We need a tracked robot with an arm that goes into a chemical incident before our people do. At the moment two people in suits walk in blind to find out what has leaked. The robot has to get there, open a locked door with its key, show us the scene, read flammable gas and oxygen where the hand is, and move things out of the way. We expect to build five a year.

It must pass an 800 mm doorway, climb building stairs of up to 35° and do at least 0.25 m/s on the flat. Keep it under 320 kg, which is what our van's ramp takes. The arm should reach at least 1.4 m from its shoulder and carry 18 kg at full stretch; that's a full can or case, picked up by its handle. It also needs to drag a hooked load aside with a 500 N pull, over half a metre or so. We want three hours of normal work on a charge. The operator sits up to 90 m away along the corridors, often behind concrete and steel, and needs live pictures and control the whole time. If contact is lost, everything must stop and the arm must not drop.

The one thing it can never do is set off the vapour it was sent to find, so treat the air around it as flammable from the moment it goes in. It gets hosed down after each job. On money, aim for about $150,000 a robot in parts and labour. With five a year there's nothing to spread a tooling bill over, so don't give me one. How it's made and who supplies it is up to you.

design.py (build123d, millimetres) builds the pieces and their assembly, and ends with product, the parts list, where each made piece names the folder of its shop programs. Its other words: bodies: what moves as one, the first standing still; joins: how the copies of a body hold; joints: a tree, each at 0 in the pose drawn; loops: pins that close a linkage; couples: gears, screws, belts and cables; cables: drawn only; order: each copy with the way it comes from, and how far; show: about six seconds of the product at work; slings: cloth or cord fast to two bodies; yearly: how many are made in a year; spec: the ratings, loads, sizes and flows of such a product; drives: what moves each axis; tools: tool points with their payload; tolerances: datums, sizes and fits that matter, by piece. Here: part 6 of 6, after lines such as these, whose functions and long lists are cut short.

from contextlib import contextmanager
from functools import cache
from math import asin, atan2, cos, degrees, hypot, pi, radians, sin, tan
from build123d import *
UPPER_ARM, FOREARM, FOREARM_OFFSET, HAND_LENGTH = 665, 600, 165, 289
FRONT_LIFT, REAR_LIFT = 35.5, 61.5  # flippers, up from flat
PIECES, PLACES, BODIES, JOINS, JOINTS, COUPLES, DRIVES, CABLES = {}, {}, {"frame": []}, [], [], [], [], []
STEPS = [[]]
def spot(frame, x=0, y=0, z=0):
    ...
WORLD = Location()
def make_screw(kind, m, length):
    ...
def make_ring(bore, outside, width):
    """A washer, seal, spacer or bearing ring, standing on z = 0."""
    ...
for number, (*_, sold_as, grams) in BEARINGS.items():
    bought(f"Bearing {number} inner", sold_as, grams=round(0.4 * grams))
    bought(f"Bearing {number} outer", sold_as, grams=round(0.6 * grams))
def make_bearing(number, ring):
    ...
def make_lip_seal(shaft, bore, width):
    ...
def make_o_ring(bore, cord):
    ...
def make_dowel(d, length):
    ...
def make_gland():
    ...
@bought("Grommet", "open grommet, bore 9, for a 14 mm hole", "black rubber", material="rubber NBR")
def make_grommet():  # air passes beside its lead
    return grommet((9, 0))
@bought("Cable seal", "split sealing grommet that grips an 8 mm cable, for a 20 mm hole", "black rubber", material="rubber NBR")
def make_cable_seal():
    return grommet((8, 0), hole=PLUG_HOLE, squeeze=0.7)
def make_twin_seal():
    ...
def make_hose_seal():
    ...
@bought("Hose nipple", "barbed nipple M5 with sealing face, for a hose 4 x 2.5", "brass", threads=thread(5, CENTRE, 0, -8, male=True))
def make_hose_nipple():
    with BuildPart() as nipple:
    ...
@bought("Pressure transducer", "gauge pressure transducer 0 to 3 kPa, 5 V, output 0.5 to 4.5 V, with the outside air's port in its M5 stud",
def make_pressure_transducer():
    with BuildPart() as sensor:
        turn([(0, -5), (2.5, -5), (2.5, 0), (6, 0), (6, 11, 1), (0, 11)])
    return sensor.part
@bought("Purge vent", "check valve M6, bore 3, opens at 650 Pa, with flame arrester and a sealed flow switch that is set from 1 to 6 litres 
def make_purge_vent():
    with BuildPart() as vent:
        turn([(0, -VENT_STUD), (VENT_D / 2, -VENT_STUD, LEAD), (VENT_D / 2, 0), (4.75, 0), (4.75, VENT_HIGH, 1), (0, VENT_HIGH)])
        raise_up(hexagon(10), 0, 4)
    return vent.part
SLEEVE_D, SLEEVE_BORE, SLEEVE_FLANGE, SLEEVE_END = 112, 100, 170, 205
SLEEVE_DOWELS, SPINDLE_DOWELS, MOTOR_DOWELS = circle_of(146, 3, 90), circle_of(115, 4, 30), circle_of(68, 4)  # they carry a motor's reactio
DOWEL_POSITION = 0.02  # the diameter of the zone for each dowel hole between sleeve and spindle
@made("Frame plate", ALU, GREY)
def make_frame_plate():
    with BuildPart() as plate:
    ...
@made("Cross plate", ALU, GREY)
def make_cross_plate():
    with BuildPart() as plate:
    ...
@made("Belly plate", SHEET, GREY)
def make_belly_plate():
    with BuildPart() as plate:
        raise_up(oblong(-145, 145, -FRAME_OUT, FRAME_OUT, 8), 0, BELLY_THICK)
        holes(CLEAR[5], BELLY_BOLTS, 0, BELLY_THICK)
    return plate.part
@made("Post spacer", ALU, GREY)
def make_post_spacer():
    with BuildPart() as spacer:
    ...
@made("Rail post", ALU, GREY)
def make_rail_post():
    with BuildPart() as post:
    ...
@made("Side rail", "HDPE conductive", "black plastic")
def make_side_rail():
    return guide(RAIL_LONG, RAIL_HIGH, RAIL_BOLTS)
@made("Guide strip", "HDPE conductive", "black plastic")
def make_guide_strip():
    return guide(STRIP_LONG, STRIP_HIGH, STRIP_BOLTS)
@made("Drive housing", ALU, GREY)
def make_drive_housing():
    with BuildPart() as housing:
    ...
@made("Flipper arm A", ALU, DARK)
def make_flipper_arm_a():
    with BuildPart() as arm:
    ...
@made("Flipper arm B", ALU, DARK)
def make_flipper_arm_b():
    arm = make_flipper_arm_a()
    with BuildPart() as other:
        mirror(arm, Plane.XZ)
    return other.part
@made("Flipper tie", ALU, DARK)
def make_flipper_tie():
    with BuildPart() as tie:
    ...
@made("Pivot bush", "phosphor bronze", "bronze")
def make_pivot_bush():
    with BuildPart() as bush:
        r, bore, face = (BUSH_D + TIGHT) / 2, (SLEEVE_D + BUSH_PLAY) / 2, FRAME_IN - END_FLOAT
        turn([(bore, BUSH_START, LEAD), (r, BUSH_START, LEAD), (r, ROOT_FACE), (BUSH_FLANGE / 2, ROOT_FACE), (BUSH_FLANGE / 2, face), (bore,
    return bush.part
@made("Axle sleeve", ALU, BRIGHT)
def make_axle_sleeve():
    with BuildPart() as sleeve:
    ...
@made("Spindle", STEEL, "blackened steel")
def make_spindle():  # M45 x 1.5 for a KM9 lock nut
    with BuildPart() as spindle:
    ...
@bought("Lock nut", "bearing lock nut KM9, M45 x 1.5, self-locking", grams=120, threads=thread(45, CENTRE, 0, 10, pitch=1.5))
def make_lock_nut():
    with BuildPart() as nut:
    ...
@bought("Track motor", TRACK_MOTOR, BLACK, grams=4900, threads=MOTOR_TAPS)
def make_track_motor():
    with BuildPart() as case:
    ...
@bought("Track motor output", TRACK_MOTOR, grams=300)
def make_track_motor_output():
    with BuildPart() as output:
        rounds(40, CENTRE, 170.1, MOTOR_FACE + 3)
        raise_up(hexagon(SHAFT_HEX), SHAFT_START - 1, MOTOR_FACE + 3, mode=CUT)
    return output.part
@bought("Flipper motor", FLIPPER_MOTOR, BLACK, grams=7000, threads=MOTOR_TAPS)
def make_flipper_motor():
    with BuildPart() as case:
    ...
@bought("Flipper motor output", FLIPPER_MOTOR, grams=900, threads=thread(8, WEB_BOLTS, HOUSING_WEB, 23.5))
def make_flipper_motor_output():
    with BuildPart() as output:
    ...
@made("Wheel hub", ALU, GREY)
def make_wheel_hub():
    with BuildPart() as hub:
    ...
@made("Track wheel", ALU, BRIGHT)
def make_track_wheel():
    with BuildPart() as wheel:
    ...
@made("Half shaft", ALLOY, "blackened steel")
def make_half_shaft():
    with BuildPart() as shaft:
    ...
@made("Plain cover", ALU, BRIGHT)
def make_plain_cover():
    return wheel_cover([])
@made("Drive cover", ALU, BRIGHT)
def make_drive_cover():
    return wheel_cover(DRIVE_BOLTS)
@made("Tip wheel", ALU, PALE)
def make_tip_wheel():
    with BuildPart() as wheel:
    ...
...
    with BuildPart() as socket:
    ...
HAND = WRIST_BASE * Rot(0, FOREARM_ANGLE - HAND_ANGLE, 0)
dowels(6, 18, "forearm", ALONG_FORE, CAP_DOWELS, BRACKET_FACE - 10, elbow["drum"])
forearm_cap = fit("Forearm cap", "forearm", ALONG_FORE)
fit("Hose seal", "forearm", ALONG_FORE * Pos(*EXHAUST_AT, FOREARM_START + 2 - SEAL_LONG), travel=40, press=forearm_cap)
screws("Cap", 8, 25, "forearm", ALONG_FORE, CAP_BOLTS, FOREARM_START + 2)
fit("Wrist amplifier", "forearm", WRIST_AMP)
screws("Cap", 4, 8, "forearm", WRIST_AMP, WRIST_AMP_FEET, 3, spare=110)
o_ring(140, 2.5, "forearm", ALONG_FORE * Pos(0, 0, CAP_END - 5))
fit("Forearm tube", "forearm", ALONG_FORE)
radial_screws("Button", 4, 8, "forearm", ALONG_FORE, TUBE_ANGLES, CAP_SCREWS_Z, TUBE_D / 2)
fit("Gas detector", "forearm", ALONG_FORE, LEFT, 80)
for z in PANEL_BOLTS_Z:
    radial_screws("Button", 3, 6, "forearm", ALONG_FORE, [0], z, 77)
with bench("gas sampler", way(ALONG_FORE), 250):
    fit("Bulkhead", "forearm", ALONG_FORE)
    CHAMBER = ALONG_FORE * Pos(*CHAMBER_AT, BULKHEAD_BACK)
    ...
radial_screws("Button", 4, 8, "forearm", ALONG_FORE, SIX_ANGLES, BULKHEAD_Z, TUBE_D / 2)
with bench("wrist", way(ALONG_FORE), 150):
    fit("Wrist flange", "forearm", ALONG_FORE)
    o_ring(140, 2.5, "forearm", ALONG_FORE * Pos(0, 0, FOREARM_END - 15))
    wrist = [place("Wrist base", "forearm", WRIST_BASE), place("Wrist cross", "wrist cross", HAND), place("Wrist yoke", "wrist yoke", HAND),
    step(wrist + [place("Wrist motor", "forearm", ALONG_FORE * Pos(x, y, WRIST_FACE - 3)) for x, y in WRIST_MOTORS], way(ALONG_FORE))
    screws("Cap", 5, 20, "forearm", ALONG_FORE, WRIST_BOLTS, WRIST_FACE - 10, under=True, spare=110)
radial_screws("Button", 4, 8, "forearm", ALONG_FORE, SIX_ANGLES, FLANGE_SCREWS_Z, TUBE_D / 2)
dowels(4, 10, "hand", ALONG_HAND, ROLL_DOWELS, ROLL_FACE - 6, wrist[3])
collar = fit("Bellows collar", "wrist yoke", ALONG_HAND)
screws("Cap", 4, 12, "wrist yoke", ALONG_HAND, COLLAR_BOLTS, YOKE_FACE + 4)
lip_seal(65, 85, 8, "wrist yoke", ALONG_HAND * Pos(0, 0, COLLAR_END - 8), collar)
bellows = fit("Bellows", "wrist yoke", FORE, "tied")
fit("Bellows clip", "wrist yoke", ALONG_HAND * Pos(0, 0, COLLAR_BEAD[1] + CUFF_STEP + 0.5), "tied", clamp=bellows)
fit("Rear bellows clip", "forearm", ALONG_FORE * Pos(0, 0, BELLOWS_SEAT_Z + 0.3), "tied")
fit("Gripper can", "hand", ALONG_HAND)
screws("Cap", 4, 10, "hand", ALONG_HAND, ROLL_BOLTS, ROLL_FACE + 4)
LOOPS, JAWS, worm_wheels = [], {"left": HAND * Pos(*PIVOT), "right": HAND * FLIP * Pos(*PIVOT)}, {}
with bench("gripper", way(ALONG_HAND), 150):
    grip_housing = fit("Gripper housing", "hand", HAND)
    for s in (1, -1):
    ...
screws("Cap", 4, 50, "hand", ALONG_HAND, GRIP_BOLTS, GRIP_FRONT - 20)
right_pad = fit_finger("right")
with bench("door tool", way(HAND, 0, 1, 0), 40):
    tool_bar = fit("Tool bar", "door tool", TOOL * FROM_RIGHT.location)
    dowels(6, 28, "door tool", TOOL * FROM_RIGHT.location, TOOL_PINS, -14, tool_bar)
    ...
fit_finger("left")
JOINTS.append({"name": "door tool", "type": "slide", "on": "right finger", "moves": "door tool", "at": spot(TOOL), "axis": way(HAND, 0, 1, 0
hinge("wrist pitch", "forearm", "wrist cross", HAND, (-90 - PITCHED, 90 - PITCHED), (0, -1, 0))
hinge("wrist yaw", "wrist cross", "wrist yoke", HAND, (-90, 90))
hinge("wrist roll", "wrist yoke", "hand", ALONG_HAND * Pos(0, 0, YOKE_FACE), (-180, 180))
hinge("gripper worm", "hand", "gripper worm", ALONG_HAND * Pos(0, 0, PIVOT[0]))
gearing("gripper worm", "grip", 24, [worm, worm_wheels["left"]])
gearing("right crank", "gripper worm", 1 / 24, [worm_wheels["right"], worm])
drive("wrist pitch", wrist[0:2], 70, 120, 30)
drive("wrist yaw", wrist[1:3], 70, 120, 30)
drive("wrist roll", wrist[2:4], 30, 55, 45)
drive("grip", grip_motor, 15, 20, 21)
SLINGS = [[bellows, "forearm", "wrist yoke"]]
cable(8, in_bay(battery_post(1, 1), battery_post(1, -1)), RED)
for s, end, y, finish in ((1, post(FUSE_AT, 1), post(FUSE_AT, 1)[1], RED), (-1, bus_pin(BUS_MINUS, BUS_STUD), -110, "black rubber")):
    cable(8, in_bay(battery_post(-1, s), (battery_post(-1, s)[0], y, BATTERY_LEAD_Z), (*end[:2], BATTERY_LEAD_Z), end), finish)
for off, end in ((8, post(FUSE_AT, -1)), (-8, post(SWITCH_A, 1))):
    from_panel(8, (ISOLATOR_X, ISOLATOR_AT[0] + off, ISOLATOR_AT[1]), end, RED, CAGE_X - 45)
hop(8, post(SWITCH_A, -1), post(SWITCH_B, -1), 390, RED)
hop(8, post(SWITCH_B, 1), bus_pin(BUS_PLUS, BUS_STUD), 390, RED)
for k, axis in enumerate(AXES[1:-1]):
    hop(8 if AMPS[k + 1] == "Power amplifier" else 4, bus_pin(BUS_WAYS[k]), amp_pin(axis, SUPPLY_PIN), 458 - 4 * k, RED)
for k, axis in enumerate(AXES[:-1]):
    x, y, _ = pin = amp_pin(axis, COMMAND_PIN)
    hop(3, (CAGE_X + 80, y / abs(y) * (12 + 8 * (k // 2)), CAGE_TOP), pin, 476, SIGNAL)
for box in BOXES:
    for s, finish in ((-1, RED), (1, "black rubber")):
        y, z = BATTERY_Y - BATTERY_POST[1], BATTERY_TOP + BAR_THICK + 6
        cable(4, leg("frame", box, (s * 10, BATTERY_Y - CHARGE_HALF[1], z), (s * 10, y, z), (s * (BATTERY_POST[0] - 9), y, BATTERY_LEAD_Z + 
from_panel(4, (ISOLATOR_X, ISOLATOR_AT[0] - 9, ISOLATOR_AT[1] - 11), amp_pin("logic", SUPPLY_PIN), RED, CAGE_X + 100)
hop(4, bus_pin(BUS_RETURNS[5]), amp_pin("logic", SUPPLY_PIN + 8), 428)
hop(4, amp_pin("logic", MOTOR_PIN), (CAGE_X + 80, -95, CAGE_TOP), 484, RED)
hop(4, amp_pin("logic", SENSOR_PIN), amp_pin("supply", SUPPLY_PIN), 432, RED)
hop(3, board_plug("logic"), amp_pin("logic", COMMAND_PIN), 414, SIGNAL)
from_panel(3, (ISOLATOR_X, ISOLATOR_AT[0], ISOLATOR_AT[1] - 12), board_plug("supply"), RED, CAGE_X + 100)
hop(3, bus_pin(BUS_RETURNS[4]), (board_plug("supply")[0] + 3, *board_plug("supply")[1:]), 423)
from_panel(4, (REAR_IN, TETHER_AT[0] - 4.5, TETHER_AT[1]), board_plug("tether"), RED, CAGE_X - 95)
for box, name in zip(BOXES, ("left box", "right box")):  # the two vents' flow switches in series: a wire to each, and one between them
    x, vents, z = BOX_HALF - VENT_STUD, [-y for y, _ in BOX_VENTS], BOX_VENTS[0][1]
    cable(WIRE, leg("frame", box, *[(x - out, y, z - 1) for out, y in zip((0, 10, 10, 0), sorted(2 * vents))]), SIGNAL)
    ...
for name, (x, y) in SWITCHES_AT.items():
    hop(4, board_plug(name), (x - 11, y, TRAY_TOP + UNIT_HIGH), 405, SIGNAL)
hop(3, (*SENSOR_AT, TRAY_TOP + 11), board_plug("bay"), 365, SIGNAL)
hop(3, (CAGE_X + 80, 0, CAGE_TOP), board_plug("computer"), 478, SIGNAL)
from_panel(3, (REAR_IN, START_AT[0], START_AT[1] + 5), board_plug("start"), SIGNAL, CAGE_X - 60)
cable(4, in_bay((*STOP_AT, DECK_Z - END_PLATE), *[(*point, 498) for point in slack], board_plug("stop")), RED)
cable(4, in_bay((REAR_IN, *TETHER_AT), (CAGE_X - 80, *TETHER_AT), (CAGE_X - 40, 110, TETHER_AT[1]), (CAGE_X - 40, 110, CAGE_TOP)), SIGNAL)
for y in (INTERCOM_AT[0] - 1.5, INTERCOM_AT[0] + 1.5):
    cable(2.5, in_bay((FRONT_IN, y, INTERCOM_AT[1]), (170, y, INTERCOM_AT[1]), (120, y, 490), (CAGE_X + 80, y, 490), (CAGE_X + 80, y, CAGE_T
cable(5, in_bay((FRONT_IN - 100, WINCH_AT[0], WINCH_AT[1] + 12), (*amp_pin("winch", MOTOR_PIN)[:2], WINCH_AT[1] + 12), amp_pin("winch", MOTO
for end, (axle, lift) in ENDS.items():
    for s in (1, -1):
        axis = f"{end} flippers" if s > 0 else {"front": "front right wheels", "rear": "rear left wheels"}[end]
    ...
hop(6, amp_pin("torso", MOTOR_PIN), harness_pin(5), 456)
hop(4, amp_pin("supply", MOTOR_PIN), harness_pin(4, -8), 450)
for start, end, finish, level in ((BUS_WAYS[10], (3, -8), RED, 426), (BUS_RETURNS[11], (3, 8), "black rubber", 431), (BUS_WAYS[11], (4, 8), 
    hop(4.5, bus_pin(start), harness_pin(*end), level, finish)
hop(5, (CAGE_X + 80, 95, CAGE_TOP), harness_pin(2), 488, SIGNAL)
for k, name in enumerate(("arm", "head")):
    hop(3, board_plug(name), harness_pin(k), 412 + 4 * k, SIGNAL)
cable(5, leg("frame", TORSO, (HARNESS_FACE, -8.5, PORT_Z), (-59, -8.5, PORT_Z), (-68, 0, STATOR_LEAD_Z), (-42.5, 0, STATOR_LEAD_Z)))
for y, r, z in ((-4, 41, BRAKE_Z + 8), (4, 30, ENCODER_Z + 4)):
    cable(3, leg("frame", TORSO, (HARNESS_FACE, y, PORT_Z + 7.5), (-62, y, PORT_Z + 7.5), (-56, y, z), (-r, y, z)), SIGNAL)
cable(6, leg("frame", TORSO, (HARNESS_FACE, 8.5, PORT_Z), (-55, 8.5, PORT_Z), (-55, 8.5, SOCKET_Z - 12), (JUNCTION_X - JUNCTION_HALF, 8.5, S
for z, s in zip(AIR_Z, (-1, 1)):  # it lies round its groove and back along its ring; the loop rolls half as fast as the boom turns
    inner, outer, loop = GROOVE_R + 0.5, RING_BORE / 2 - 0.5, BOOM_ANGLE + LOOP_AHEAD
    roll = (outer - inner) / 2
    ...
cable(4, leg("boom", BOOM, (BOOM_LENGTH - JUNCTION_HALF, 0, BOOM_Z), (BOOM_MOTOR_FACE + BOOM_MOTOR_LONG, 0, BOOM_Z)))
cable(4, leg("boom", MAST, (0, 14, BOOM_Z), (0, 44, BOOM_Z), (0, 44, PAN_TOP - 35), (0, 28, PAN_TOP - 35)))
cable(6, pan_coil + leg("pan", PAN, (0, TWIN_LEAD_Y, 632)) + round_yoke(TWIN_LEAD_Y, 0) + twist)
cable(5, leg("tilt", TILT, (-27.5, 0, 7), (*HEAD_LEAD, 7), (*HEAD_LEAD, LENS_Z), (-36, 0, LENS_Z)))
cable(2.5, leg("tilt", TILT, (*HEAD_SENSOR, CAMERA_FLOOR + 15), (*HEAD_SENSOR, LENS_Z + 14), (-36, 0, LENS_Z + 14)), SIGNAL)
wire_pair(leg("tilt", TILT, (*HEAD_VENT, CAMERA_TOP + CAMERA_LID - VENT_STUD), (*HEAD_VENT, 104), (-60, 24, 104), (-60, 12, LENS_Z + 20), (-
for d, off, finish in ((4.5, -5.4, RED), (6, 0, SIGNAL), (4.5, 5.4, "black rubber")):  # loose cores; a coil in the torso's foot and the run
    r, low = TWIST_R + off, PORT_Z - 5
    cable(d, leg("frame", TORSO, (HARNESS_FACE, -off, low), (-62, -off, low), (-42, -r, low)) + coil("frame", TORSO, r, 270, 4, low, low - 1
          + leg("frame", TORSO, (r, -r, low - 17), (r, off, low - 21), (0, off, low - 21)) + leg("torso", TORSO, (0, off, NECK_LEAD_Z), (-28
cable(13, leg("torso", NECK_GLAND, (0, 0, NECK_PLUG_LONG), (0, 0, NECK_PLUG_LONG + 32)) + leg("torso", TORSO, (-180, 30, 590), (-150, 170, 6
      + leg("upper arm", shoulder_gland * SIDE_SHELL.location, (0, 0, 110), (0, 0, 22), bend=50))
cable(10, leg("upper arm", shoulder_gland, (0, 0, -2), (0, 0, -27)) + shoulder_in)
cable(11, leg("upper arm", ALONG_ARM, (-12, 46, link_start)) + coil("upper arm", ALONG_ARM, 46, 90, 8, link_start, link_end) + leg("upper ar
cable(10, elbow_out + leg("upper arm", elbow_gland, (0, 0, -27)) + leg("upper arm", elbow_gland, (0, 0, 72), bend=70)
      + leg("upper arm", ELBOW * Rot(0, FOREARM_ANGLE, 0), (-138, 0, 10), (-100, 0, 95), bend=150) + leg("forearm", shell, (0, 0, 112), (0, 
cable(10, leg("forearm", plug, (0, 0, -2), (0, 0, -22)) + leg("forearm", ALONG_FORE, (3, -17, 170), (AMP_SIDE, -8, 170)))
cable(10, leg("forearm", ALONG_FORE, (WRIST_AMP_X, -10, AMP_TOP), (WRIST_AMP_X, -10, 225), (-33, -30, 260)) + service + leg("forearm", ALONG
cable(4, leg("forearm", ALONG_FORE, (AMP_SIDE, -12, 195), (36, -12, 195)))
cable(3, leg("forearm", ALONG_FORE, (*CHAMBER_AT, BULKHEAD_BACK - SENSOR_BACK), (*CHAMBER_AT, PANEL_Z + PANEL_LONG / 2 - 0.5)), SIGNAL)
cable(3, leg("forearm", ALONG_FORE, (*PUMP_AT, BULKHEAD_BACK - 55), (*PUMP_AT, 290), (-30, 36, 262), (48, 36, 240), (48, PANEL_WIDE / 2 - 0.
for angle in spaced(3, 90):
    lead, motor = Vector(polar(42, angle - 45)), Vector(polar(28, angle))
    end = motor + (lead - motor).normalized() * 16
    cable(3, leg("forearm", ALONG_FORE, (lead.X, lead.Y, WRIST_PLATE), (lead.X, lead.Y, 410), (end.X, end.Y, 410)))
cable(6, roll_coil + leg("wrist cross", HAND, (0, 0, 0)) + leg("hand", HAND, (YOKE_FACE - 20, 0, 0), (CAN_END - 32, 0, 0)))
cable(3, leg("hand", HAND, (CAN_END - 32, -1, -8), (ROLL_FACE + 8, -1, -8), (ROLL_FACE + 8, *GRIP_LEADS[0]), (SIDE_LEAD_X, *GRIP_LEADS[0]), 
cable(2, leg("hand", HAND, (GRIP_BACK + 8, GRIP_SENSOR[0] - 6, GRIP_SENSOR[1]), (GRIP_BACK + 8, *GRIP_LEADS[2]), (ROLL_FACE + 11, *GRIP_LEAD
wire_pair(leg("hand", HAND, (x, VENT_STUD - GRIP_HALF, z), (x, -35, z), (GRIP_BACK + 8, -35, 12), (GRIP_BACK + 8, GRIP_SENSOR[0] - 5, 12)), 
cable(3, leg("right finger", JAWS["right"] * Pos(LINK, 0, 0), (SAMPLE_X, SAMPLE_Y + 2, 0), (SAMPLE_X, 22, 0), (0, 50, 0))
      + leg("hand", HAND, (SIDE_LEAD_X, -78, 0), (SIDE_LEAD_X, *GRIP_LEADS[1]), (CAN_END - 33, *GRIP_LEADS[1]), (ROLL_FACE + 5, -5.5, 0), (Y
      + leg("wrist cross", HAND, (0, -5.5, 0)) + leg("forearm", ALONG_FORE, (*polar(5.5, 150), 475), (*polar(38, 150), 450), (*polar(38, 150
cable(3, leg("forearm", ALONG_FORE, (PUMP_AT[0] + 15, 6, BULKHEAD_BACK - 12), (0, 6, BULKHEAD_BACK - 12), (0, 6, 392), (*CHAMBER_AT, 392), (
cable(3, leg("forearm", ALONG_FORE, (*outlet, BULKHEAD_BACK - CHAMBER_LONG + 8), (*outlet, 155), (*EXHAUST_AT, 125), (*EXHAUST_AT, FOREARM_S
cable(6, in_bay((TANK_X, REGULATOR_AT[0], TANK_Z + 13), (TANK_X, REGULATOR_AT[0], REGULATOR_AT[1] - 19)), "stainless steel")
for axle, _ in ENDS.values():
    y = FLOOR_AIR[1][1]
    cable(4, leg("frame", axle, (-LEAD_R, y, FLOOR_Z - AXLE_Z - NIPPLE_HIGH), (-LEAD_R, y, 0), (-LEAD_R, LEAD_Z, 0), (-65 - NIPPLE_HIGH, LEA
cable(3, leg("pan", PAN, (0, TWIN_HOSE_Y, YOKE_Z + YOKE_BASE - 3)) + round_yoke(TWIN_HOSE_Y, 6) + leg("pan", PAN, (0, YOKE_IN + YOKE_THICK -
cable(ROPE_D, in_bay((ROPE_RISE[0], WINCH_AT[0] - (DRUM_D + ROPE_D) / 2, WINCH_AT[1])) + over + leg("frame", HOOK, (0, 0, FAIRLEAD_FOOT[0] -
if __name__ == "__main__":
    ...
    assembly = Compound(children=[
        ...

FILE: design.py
        *[at * make_bus_block() for at in PLACES["Bus block"]],  # Bus block
        *[at * make_harness_block() for at in PLACES["Harness block"]],  # Harness block
        *[at * make_board_spacer() for at in PLACES["Board spacer"]],  # Board spacer
        *[at * make_battery() for at in PLACES["Battery"]],  # Battery
        *[at * make_battery_rod() for at in PLACES["Battery rod"]],  # Battery rod
        *[at * make_battery_nut() for at in PLACES["Battery nut"]],  # Battery nut
        *[at * make_stop_button() for at in PLACES["Stop button"]],  # Stop button
        *[at * make_stop_nut() for at in PLACES["Stop nut"]],  # Stop nut
        *[at * make_pinion_bush() for at in PLACES["Pinion bush"]],  # Pinion bush
        *[at * make_boom_motor() for at in PLACES["Boom motor"]],  # Boom motor
        *[at * make_boom_motor_output() for at in PLACES["Boom motor output"]],  # Boom motor output
        *[at * make_arm_flexspline() for at in PLACES["Arm flexspline"]],  # Arm flexspline
        *[at * make_arm_circular_spline() for at in PLACES["Arm circular spline"]],  # Arm circular spline
        *[at * make_input_key() for at in PLACES["Input key"]],  # Input key
        *[at * make_arm_wave_generator() for at in PLACES["Arm wave generator"]],  # Arm wave generator
        *[at * make_neck_plug() for at in PLACES["Neck plug"]],  # Neck plug
        *[at * make_shoulder_motor() for at in PLACES["Shoulder motor"]],  # Shoulder motor
        *[at * make_shoulder_motor_output() for at in PLACES["Shoulder motor output"]],  # Shoulder motor output
        *[at * make_shoulder_plug() for at in PLACES["Shoulder plug"]],  # Shoulder plug
        *[at * make_grease_nipple() for at in PLACES["Grease nipple"]],  # Grease nipple
        *[at * make_elbow_motor() for at in PLACES["Elbow motor"]],  # Elbow motor
        *[at * make_elbow_motor_output() for at in PLACES["Elbow motor output"]],  # Elbow motor output
        *[at * make_gland() for at in PLACES["Gland"]],  # Gland
        *[at * make_elbow_plug() for at in PLACES["Elbow plug"]],  # Elbow plug
        *[at * make_head_servo() for at in PLACES["Head servo"]],  # Head servo
        *[at * make_head_servo_output() for at in PLACES["Head servo output"]],  # Head servo output
        *[at * make_twin_seal() for at in PLACES["Twin seal"]],  # Twin seal
        *[at * make_head_camera() for at in PLACES["Head camera"]],  # Head camera
        *[at * make_camera_window() for at in PLACES["Camera window"]],  # Camera window
        *[at * make_hose_seal() for at in PLACES["Hose seal"]],  # Hose seal
        *[at * make_wrist_amplifier() for at in PLACES["Wrist amplifier"]],  # Wrist amplifier
        *[at * make_gas_detector() for at in PLACES["Gas detector"]],  # Gas detector
        *[at * make_gas_sensor() for at in PLACES["Gas sensor"]],  # Gas sensor
        *[at * make_chamber_plug() for at in PLACES["Chamber plug"]],  # Chamber plug
        *[at * make_sample_pump() for at in PLACES["Sample pump"]],  # Sample pump
        *[at * make_wrist_base() for at in PLACES["Wrist base"]],  # Wrist base
        *[at * make_wrist_cross() for at in PLACES["Wrist cross"]],  # Wrist cross
        *[at * make_wrist_yoke() for at in PLACES["Wrist yoke"]],  # Wrist yoke
        *[at * make_wrist_roll_flange() for at in PLACES["Wrist roll flange"]],  # Wrist roll flange
        *[at * make_wrist_motor() for at in PLACES["Wrist motor"]],  # Wrist motor
        *[at * make_bellows() for at in PLACES["Bellows"]],  # Bellows
        *[at * make_bellows_clip() for at in PLACES["Bellows clip"]],  # Bellows clip
        *[at * make_rear_bellows_clip() for at in PLACES["Rear bellows clip"]],  # Rear bellows clip
        *[at * make_finger_bush() for at in PLACES["Finger bush"]],  # Finger bush
        *[at * make_worm_wheel() for at in PLACES["Worm wheel"]],  # Worm wheel
        *[at * make_gripper_motor() for at in PLACES["Gripper motor"]],  # Gripper motor
        *[at * make_gripper_motor_output() for at in PLACES["Gripper motor output"]],  # Gripper motor output
        *[at * make_gripper_worm() for at in PLACES["Gripper worm"]],  # Gripper worm
        *[at * make_wrist_camera() for at in PLACES["Wrist camera"]],  # Wrist camera
        *[at * make_link_screw() for at in PLACES["Link screw"]],  # Link screw
        *[at * make_bearing("32009", "inner") for at in PLACES["Bearing 32009 inner"]],  # Bearing 32009 inner
        *[at * make_bearing("32009", "outer") for at in PLACES["Bearing 32009 outer"]],  # Bearing 32009 outer
        *[at * make_bearing("6001", "inner") for at in PLACES["Bearing 6001 inner"]],  # Bearing 6001 inner
        *[at * make_bearing("6001", "outer") for at in PLACES["Bearing 6001 outer"]],  # Bearing 6001 outer
        *[at * make_bearing("6002", "inner") for at in PLACES["Bearing 6002 inner"]],  # Bearing 6002 inner
        *[at * make_bearing("6002", "outer") for at in PLACES["Bearing 6002 outer"]],  # Bearing 6002 outer
        *[at * make_bearing("6205", "inner") for at in PLACES["Bearing 6205 inner"]],  # Bearing 6205 inner
        *[at * make_bearing("6205", "outer") for at in PLACES["Bearing 6205 outer"]],  # Bearing 6205 outer
        *[at * make_bearing("625", "inner") for at in PLACES["Bearing 625 inner"]],  # Bearing 625 inner
        *[at * make_bearing("625", "outer") for at in PLACES["Bearing 625 outer"]],  # Bearing 625 outer
        *[at * make_bearing("6805", "inner") for at in PLACES["Bearing 6805 inner"]],  # Bearing 6805 inner
        *[at * make_bearing("6805", "outer") for at in PLACES["Bearing 6805 outer"]],  # Bearing 6805 outer
        *[at * make_bearing("6807", "inner") for at in PLACES["Bearing 6807 inner"]],  # Bearing 6807 inner
        *[at * make_bearing("6807", "outer") for at in PLACES["Bearing 6807 outer"]],  # Bearing 6807 outer
        *[at * make_bearing("6814", "inner") for at in PLACES["Bearing 6814 inner"]],  # Bearing 6814 inner
        *[at * make_bearing("6814", "outer") for at in PLACES["Bearing 6814 outer"]],  # Bearing 6814 outer
        *[at * make_bearing("708", "inner") for at in PLACES["Bearing 708 inner"]],  # Bearing 708 inner
        *[at * make_bearing("708", "outer") for at in PLACES["Bearing 708 outer"]],  # Bearing 708 outer
        *[at * make_screw("Button", 3, 6) for at in PLACES["Button screw M3x6"]],  # Button screw M3x6
        *[at * make_screw("Button", 3, 8) for at in PLACES["Button screw M3x8"]],  # Button screw M3x8
        *[at * make_screw("Button", 4, 10) for at in PLACES["Button screw M4x10"]],  # Button screw M4x10
        *[at * make_screw("Button", 4, 12) for at in PLACES["Button screw M4x12"]],  # Button screw M4x12
        *[at * make_screw("Button", 4, 20) for at in PLACES["Button screw M4x20"]],  # Button screw M4x20
        *[at * make_screw("Button", 4, 6) for at in PLACES["Button screw M4x6"]],  # Button screw M4x6
        *[at * make_screw("Button", 4, 8) for at in PLACES["Button screw M4x8"]],  # Button screw M4x8
        *[at * make_screw("Button", 5, 12) for at in PLACES["Button screw M5x12"]],  # Button screw M5x12
        *[at * make_screw("Button", 5, 16) for at in PLACES["Button screw M5x16"]],  # Button screw M5x16
        *[at * make_screw("Button", 6, 30) for at in PLACES["Button screw M6x30"]],  # Button screw M6x30
        *[at * make_screw("Button", 8, 25) for at in PLACES["Button screw M8x25"]],  # Button screw M8x25
        *[at * make_screw("Cap", 10, 20) for at in PLACES["Cap screw M10x20"]],  # Cap screw M10x20
        *[at * make_screw("Cap", 10, 30) for at in PLACES["Cap screw M10x30"]],  # Cap screw M10x30
        *[at * make_screw("Cap", 10, 60) for at in PLACES["Cap screw M10x60"]],  # Cap screw M10x60
        *[at * make_screw("Cap", 3, 10) for at in PLACES["Cap screw M3x10"]],  # Cap screw M3x10
        *[at * make_screw("Cap", 3, 30) for at in PLACES["Cap screw M3x30"]],  # Cap screw M3x30
        *[at * make_screw("Cap", 3, 6) for at in PLACES["Cap screw M3x6"]],  # Cap screw M3x6
        *[at * make_screw("Cap", 3, 8) for at in PLACES["Cap screw M3x8"]],  # Cap screw M3x8
        *[at * make_screw("Cap", 4, 10) for at in PLACES["Cap screw M4x10"]],  # Cap screw M4x10
        *[at * make_screw("Cap", 4, 12) for at in PLACES["Cap screw M4x12"]],  # Cap screw M4x12
        *[at * make_screw("Cap", 4, 16) for at in PLACES["Cap screw M4x16"]],  # Cap screw M4x16
        *[at * make_screw("Cap", 4, 20) for at in PLACES["Cap screw M4x20"]],  # Cap screw M4x20
        *[at * make_screw("Cap", 4, 30) for at in PLACES["Cap screw M4x30"]],  # Cap screw M4x30
        *[at * make_screw("Cap", 4, 50) for at in PLACES["Cap screw M4x50"]],  # Cap screw M4x50
        *[at * make_screw("Cap", 4, 8) for at in PLACES["Cap screw M4x8"]],  # Cap screw M4x8
        *[at * make_screw("Cap", 5, 12) for at in PLACES["Cap screw M5x12"]],  # Cap screw M5x12
        *[at * make_screw("Cap", 5, 16) for at in PLACES["Cap screw M5x16"]],  # Cap screw M5x16
        *[at * make_screw("Cap", 5, 20) for at in PLACES["Cap screw M5x20"]],  # Cap screw M5x20
        *[at * make_screw("Cap", 5, 25) for at in PLACES["Cap screw M5x25"]],  # Cap screw M5x25
        *[at * make_screw("Cap", 5, 30) for at in PLACES["Cap screw M5x30"]],  # Cap screw M5x30
        *[at * make_screw("Cap", 5, 35) for at in PLACES["Cap screw M5x35"]],  # Cap screw M5x35
        *[at * make_screw("Cap", 5, 40) for at in PLACES["Cap screw M5x40"]],  # Cap screw M5x40
        *[at * make_screw("Cap", 6, 10) for at in PLACES["Cap screw M6x10"]],  # Cap screw M6x10
        *[at * make_screw("Cap", 6, 12) for at in PLACES["Cap screw M6x12"]],  # Cap screw M6x12
        *[at * make_screw("Cap", 6, 20) for at in PLACES["Cap screw M6x20"]],  # Cap screw M6x20
        *[at * make_screw("Cap", 6, 25) for at in PLACES["Cap screw M6x25"]],  # Cap screw M6x25
        *[at * make_screw("Cap", 6, 30) for at in PLACES["Cap screw M6x30"]],  # Cap screw M6x30
        *[at * make_screw("Cap", 6, 35) for at in PLACES["Cap screw M6x35"]],  # Cap screw M6x35
        *[at * make_screw("Cap", 8, 16) for at in PLACES["Cap screw M8x16"]],  # Cap screw M8x16
        *[at * make_screw("Cap", 8, 20) for at in PLACES["Cap screw M8x20"]],  # Cap screw M8x20
        *[at * make_screw("Cap", 8, 25) for at in PLACES["Cap screw M8x25"]],  # Cap screw M8x25
        *[at * make_screw("Cap", 8, 30) for at in PLACES["Cap screw M8x30"]],  # Cap screw M8x30
        *[at * make_dowel(10, 20) for at in PLACES["Dowel 10x20"]],  # Dowel 10x20
        *[at * make_dowel(10, 22) for at in PLACES["Dowel 10x22"]],  # Dowel 10x22
        *[at * make_dowel(3, 16) for at in PLACES["Dowel 3x16"]],  # Dowel 3x16
        *[at * make_dowel(4, 10) for at in PLACES["Dowel 4x10"]],  # Dowel 4x10
        *[at * make_dowel(4, 16) for at in PLACES["Dowel 4x16"]],  # Dowel 4x16
        *[at * make_dowel(5, 14) for at in PLACES["Dowel 5x14"]],  # Dowel 5x14
        *[at * make_dowel(6, 16) for at in PLACES["Dowel 6x16"]],  # Dowel 6x16
        *[at * make_dowel(6, 18) for at in PLACES["Dowel 6x18"]],  # Dowel 6x18
        *[at * make_dowel(6, 24) for at in PLACES["Dowel 6x24"]],  # Dowel 6x24
        *[at * make_dowel(6, 28) for at in PLACES["Dowel 6x28"]],  # Dowel 6x28
        *[at * make_dowel(6, 40) for at in PLACES["Dowel 6x40"]],  # Dowel 6x40
        *[at * make_dowel(6, 80) for at in PLACES["Dowel 6x80"]],  # Dowel 6x80
        *[at * make_dowel(8, 20) for at in PLACES["Dowel 8x20"]],  # Dowel 8x20
        *[at * make_dowel(8, 24) for at in PLACES["Dowel 8x24"]],  # Dowel 8x24
        *[at * make_dowel(8, 28) for at in PLACES["Dowel 8x28"]],  # Dowel 8x28
        *[at * make_dowel(8, 30) for at in PLACES["Dowel 8x30"]],  # Dowel 8x30
        *[at * make_screw("Hex", 10, 20) for at in PLACES["Hex screw M10x20"]],  # Hex screw M10x20
        *[at * make_screw("Hex", 12, 90) for at in PLACES["Hex screw M12x90"]],  # Hex screw M12x90
        *[at * make_screw("Hex", 8, 16) for at in PLACES["Hex screw M8x16"]],  # Hex screw M8x16
        *[at * make_lip_seal(100, 120, 7) for at in PLACES["Lip seal 100x120x7"]],  # Lip seal 100x120x7
        *[at * make_lip_seal(52, 75, 8) for at in PLACES["Lip seal 52x75x8"]],  # Lip seal 52x75x8
        *[at * make_lip_seal(65, 85, 8) for at in PLACES["Lip seal 65x85x8"]],  # Lip seal 65x85x8
        *[at * make_lip_seal(75, 90, 7) for at in PLACES["Lip seal 75x90x7"]],  # Lip seal 75x90x7

        *[at * make_o_ring(108, 2.5) for at in PLACES["O-ring 108x2.5"]],  # O-ring 108x2.5
        *[at * make_o_ring(126, 3) for at in PLACES["O-ring 126x3"]],  # O-ring 126x3
        *[at * make_o_ring(140, 2.5) for at in PLACES["O-ring 140x2.5"]],  # O-ring 140x2.5
        *[at * make_o_ring(147, 2) for at in PLACES["O-ring 147x2"]],  # O-ring 147x2
        *[at * make_screw("Set", 3, 4) for at in PLACES["Set screw M3x4"]],  # Set screw M3x4
        *[at * make_screw("Set", 5, 12) for at in PLACES["Set screw M5x12"]],  # Set screw M5x12
        *[at * make_screw("Set", 5, 8) for at in PLACES["Set screw M5x8"]],  # Set screw M5x8
        *[at * make_screw("Set", 6, 25) for at in PLACES["Set screw M6x25"]],  # Set screw M6x25
        *[at * make_screw("Set", 6, 5) for at in PLACES["Set screw M6x5"]],  # Set screw M6x5
        *[at * make_screw("Set", 6, 8) for at in PLACES["Set screw M6x8"]],  # Set screw M6x8
        *[at * make_screw("Set", 8, 8) for at in PLACES["Set screw M8x8"]],  # Set screw M8x8
        *[at * make_screw("Sunk", 10, 30) for at in PLACES["Sunk screw M10x30"]],  # Sunk screw M10x30
        *[at * make_screw("Sunk", 3, 8) for at in PLACES["Sunk screw M3x8"]],  # Sunk screw M3x8
        *[at * make_screw("Sunk", 4, 12) for at in PLACES["Sunk screw M4x12"]],  # Sunk screw M4x12
        *[at * make_screw("Sunk", 4, 16) for at in PLACES["Sunk screw M4x16"]],  # Sunk screw M4x16
        *[at * make_screw("Sunk", 5, 16) for at in PLACES["Sunk screw M5x16"]],  # Sunk screw M5x16
        *[at * make_screw("Sunk", 5, 60) for at in PLACES["Sunk screw M5x60"]],  # Sunk screw M5x60
        *[at * make_screw("Sunk", 6, 20) for at in PLACES["Sunk screw M6x20"]],  # Sunk screw M6x20
        *[at * make_screw("Sunk", 8, 25) for at in PLACES["Sunk screw M8x25"]],  # Sunk screw M8x25
        *[at * make_ring(10.5, 30, 2.5) for at in PLACES["Washer 10.5x30x2.5"]],  # Washer 10.5x30x2.5
        *[at * make_ring(13, 24, 2.5) for at in PLACES["Washer 13x24x2.5"]],  # Washer 13x24x2.5
        *[at * make_ring(4.3, 12, 1) for at in PLACES["Washer 4.3x12x1"]],  # Washer 4.3x12x1
        *[at * make_ring(4.3, 16, 1) for at in PLACES["Washer 4.3x16x1"]],  # Washer 4.3x16x1
        *[at * make_ring(4.3, 7, 2) for at in PLACES["Washer 4.3x7x2"]],  # Washer 4.3x7x2
        *[at * make_ring(8.4, 20, 2) for at in PLACES["Washer 8.4x20x2"]],  # Washer 8.4x20x2
    ])

product = {
    "name": "Tracked hazmat response robot with six-axis arm",
    "yearly": 5,

    "pieces": {name: piece for name, piece in PIECES.items() if name in PLACES},
    "bodies": BODIES,
    "joins": JOINS,
    "tolerances": {  # the four holes of each are reamed in one set-up, zeroed on its pilot
        piece: {"features": [{"at": spot(WORLD, x, y, z), "size": "H7", "position": DOWEL_POSITION} for x, y in SPINDLE_DOWELS]}
        for piece, z in (("Axle sleeve", SLEEVE_END - 2), ("Spindle", SLEEVE_END + 2))
    },
    "joints": JOINTS,
    "couples": COUPLES,
    "loops": LOOPS,
    "slings": SLINGS,
    "drives": DRIVES,
    "tools": [{"on": "Gripper housing-1", "at": spot(HAND, HAND_LENGTH - PAD_LONG / 2), "payload_kg": 18}],
    # Rails, from two 12 V 45 Ah batteries in series, behind the 80 A main fuse and the key isolator:
    #   Drives, 24 V 80 A: two main switches in series, then the bus block with a fuse for each way.
    #   Logic, 24 V 5 A, from the isolator's 10 A tap through the logic switch, which is on from the end of the purge until a pressure is lost: card cage with the tether link, and converter.
    #     12 V 3 A and 5 V 4 A, from the converter: both cameras, pump, gas detector and torso encoder. Video, data and gas reading thus outlast any stop.
    #   Interlock board, 24 V 0.1 A, from the isolator's 1 A tap.
    #   No battery contact lies outside the hull. Each battery is charged by its own fused socket under its box's lid, so only with that lid off and its hydrogen free to rise.
    # Each of the 15 brushless motors has its own amplifier, which also feeds its brake and reads its Hall sensors and encoder. Every limited axis has an absolute encoder.
    #   In the bay, each with a two-core supply lead (2 x 2.5 mm2, fused 20 A) and a command lead from the card cage:
    #     tracks (400 W) and flippers (250 W), 20 A, by 8 mm leads through the floor and the axle sleeves; winch (40 W), 4 A, fused 5 A, by a 5 mm lead;
    #     torso (150 W) with its brake and encoder, 20 A, by three leads from the harness block through the saddle.
    #   In the arm, on one 24 V pair and a CAN pair: shoulder (300 W) and elbow (150 W), 20 A, built into their motors; wrist (3 x 60 W) and gripper (20 W), 4 A, in the wrist amplifier.
    #     The harness has 12 cores in a screen: 24 V, 12 V, CAN, video, three for the gripper's transducer and one for its vent's flow switch.
    #     It goes up the hollow torso as loose cores, whose contacts are put into the neck plug afterwards, and round shoulder and elbow to the wrist amplifier.
    #     From there, each behind its own fuse, one lead serves the wrist's motors, one the gas detector with its sensor and pump, and one, through the hollow wrist, gripper, wrist camera, transducer and vent.
    #   On the boom, on one 24 V pair (fused 4 A) and a CAN pair: boom (20 W), pan and tilt (15 W), each with its amplifier built in; 2.5 A in all.
    #     A 6 mm lead goes to the torso's foot; through the boom rings go one flat lead with two tapes a pole (0.28 mm2) and one of 12 cores (CAN, video, 12 V, transducer, flow switch, screens);
    #     a 6 mm lead goes on through the hollow pan and tilt servos.
    # To the interlock board go five pressure transducers (bay, both drive housings, gripper, camera head) and the eight vents' flow switches, the far ones in their motor's cable;
    #   both buttons; two stop loops in the tether; and the computer's heartbeat and restart. Every one of them stops the robot when its lead breaks.
    #   Its sockets differ by series or pin count, so that a lead fits only where it does no harm.
    #   Purge: with works air at 2 kPa on the purge coupling, every vent must prove its flow for 21 minutes on end: 3 litres a minute at each of the side boxes' four (46 litres
    #     with the bay), 5 at the gripper (19 litres), 1 at each drive housing and at the camera head (4 litres at most). That is over five changes of air in each.
    #   Then the logic rail comes on and the start button lights. That button, or the console's restart, closes both main switches, if both report that they block.
    #   The stop button on the lid and that on the console each break two wired loops; a cut tether breaks both too. The heartbeat, which the computer gives only while it hears
    #     the console, must not pause for 0.2 s. Any of these opens both main switches: all drives lose power and all brakes close until the next start or restart.
    #   A gas alarm only warns the operator. A pressure under 280 Pa, or a transducer's signal over 2.8 kPa, drops the logic rail too and asks for a new purge.
    # The tether's data and video and the intercom go to the card cage.
    # Air at 500 Pa, with the vents shut: tank, regulator, bay (with the relief valve). On to the side boxes through their grommets; to each drive housing by a hose;
    #   to the torso through the saddle. From there up the cable tube, through the shoulder's drum and output cheek, the upper arm, the elbow's output cheek and drum, the forearm
    #   and the hollow wrist to the gripper, nowhere under 6 mm and past no gear of the arm; and through the ring grooves, the boom, the pan servo, a hose and the tilt servo to the camera head.
    #   Each of these ways ends at a purge vent. Fixed metal faces on them are bedded in flange sealant
    # The gas sample stays in its own line: fingertip, pump, sensor chamber, and out through the forearm's cap.
    "cables": CABLES,
    "order": STEPS[0],
    "show": [
        {"move": {"front right wheels": 150, "rear left wheels": 150, "front flippers": -FRONT_LIFT + 2, "rear flippers": -REAR_LIFT + 2}, "seconds": 1.5},
        {"move": {"boom": -35, "pan": -15, "tilt": -20, "torso": -30, "winch": 360}, "seconds": 1},
        {"move": {"shoulder": -40, "elbow": 55, "wrist pitch": -15, "wrist yaw": 30}, "seconds": 1.5},
        {"move": {"wrist roll": 90}, "seconds": 0.7},
        {"move": {"grip": 35}, "seconds": 0.5},
        {"move": {"grip": 0}, "seconds": 0.5},
        {"move": {"wrist roll": 0, "wrist yaw": 0, "wrist pitch": 0, "elbow": 0, "shoulder": 0, "torso": 0}, "seconds": 1.3},
    ],
    "spec": {"grams": 272000, "volts": 24, "run_hours": 3, "flows": [{"of": "air", "bar": 0.005, "in": [REAR_IN + 5, *REGULATOR_AT], "out": spot(HAND, GRIP_BACK + 8, -30), "bore": 2}]},
}
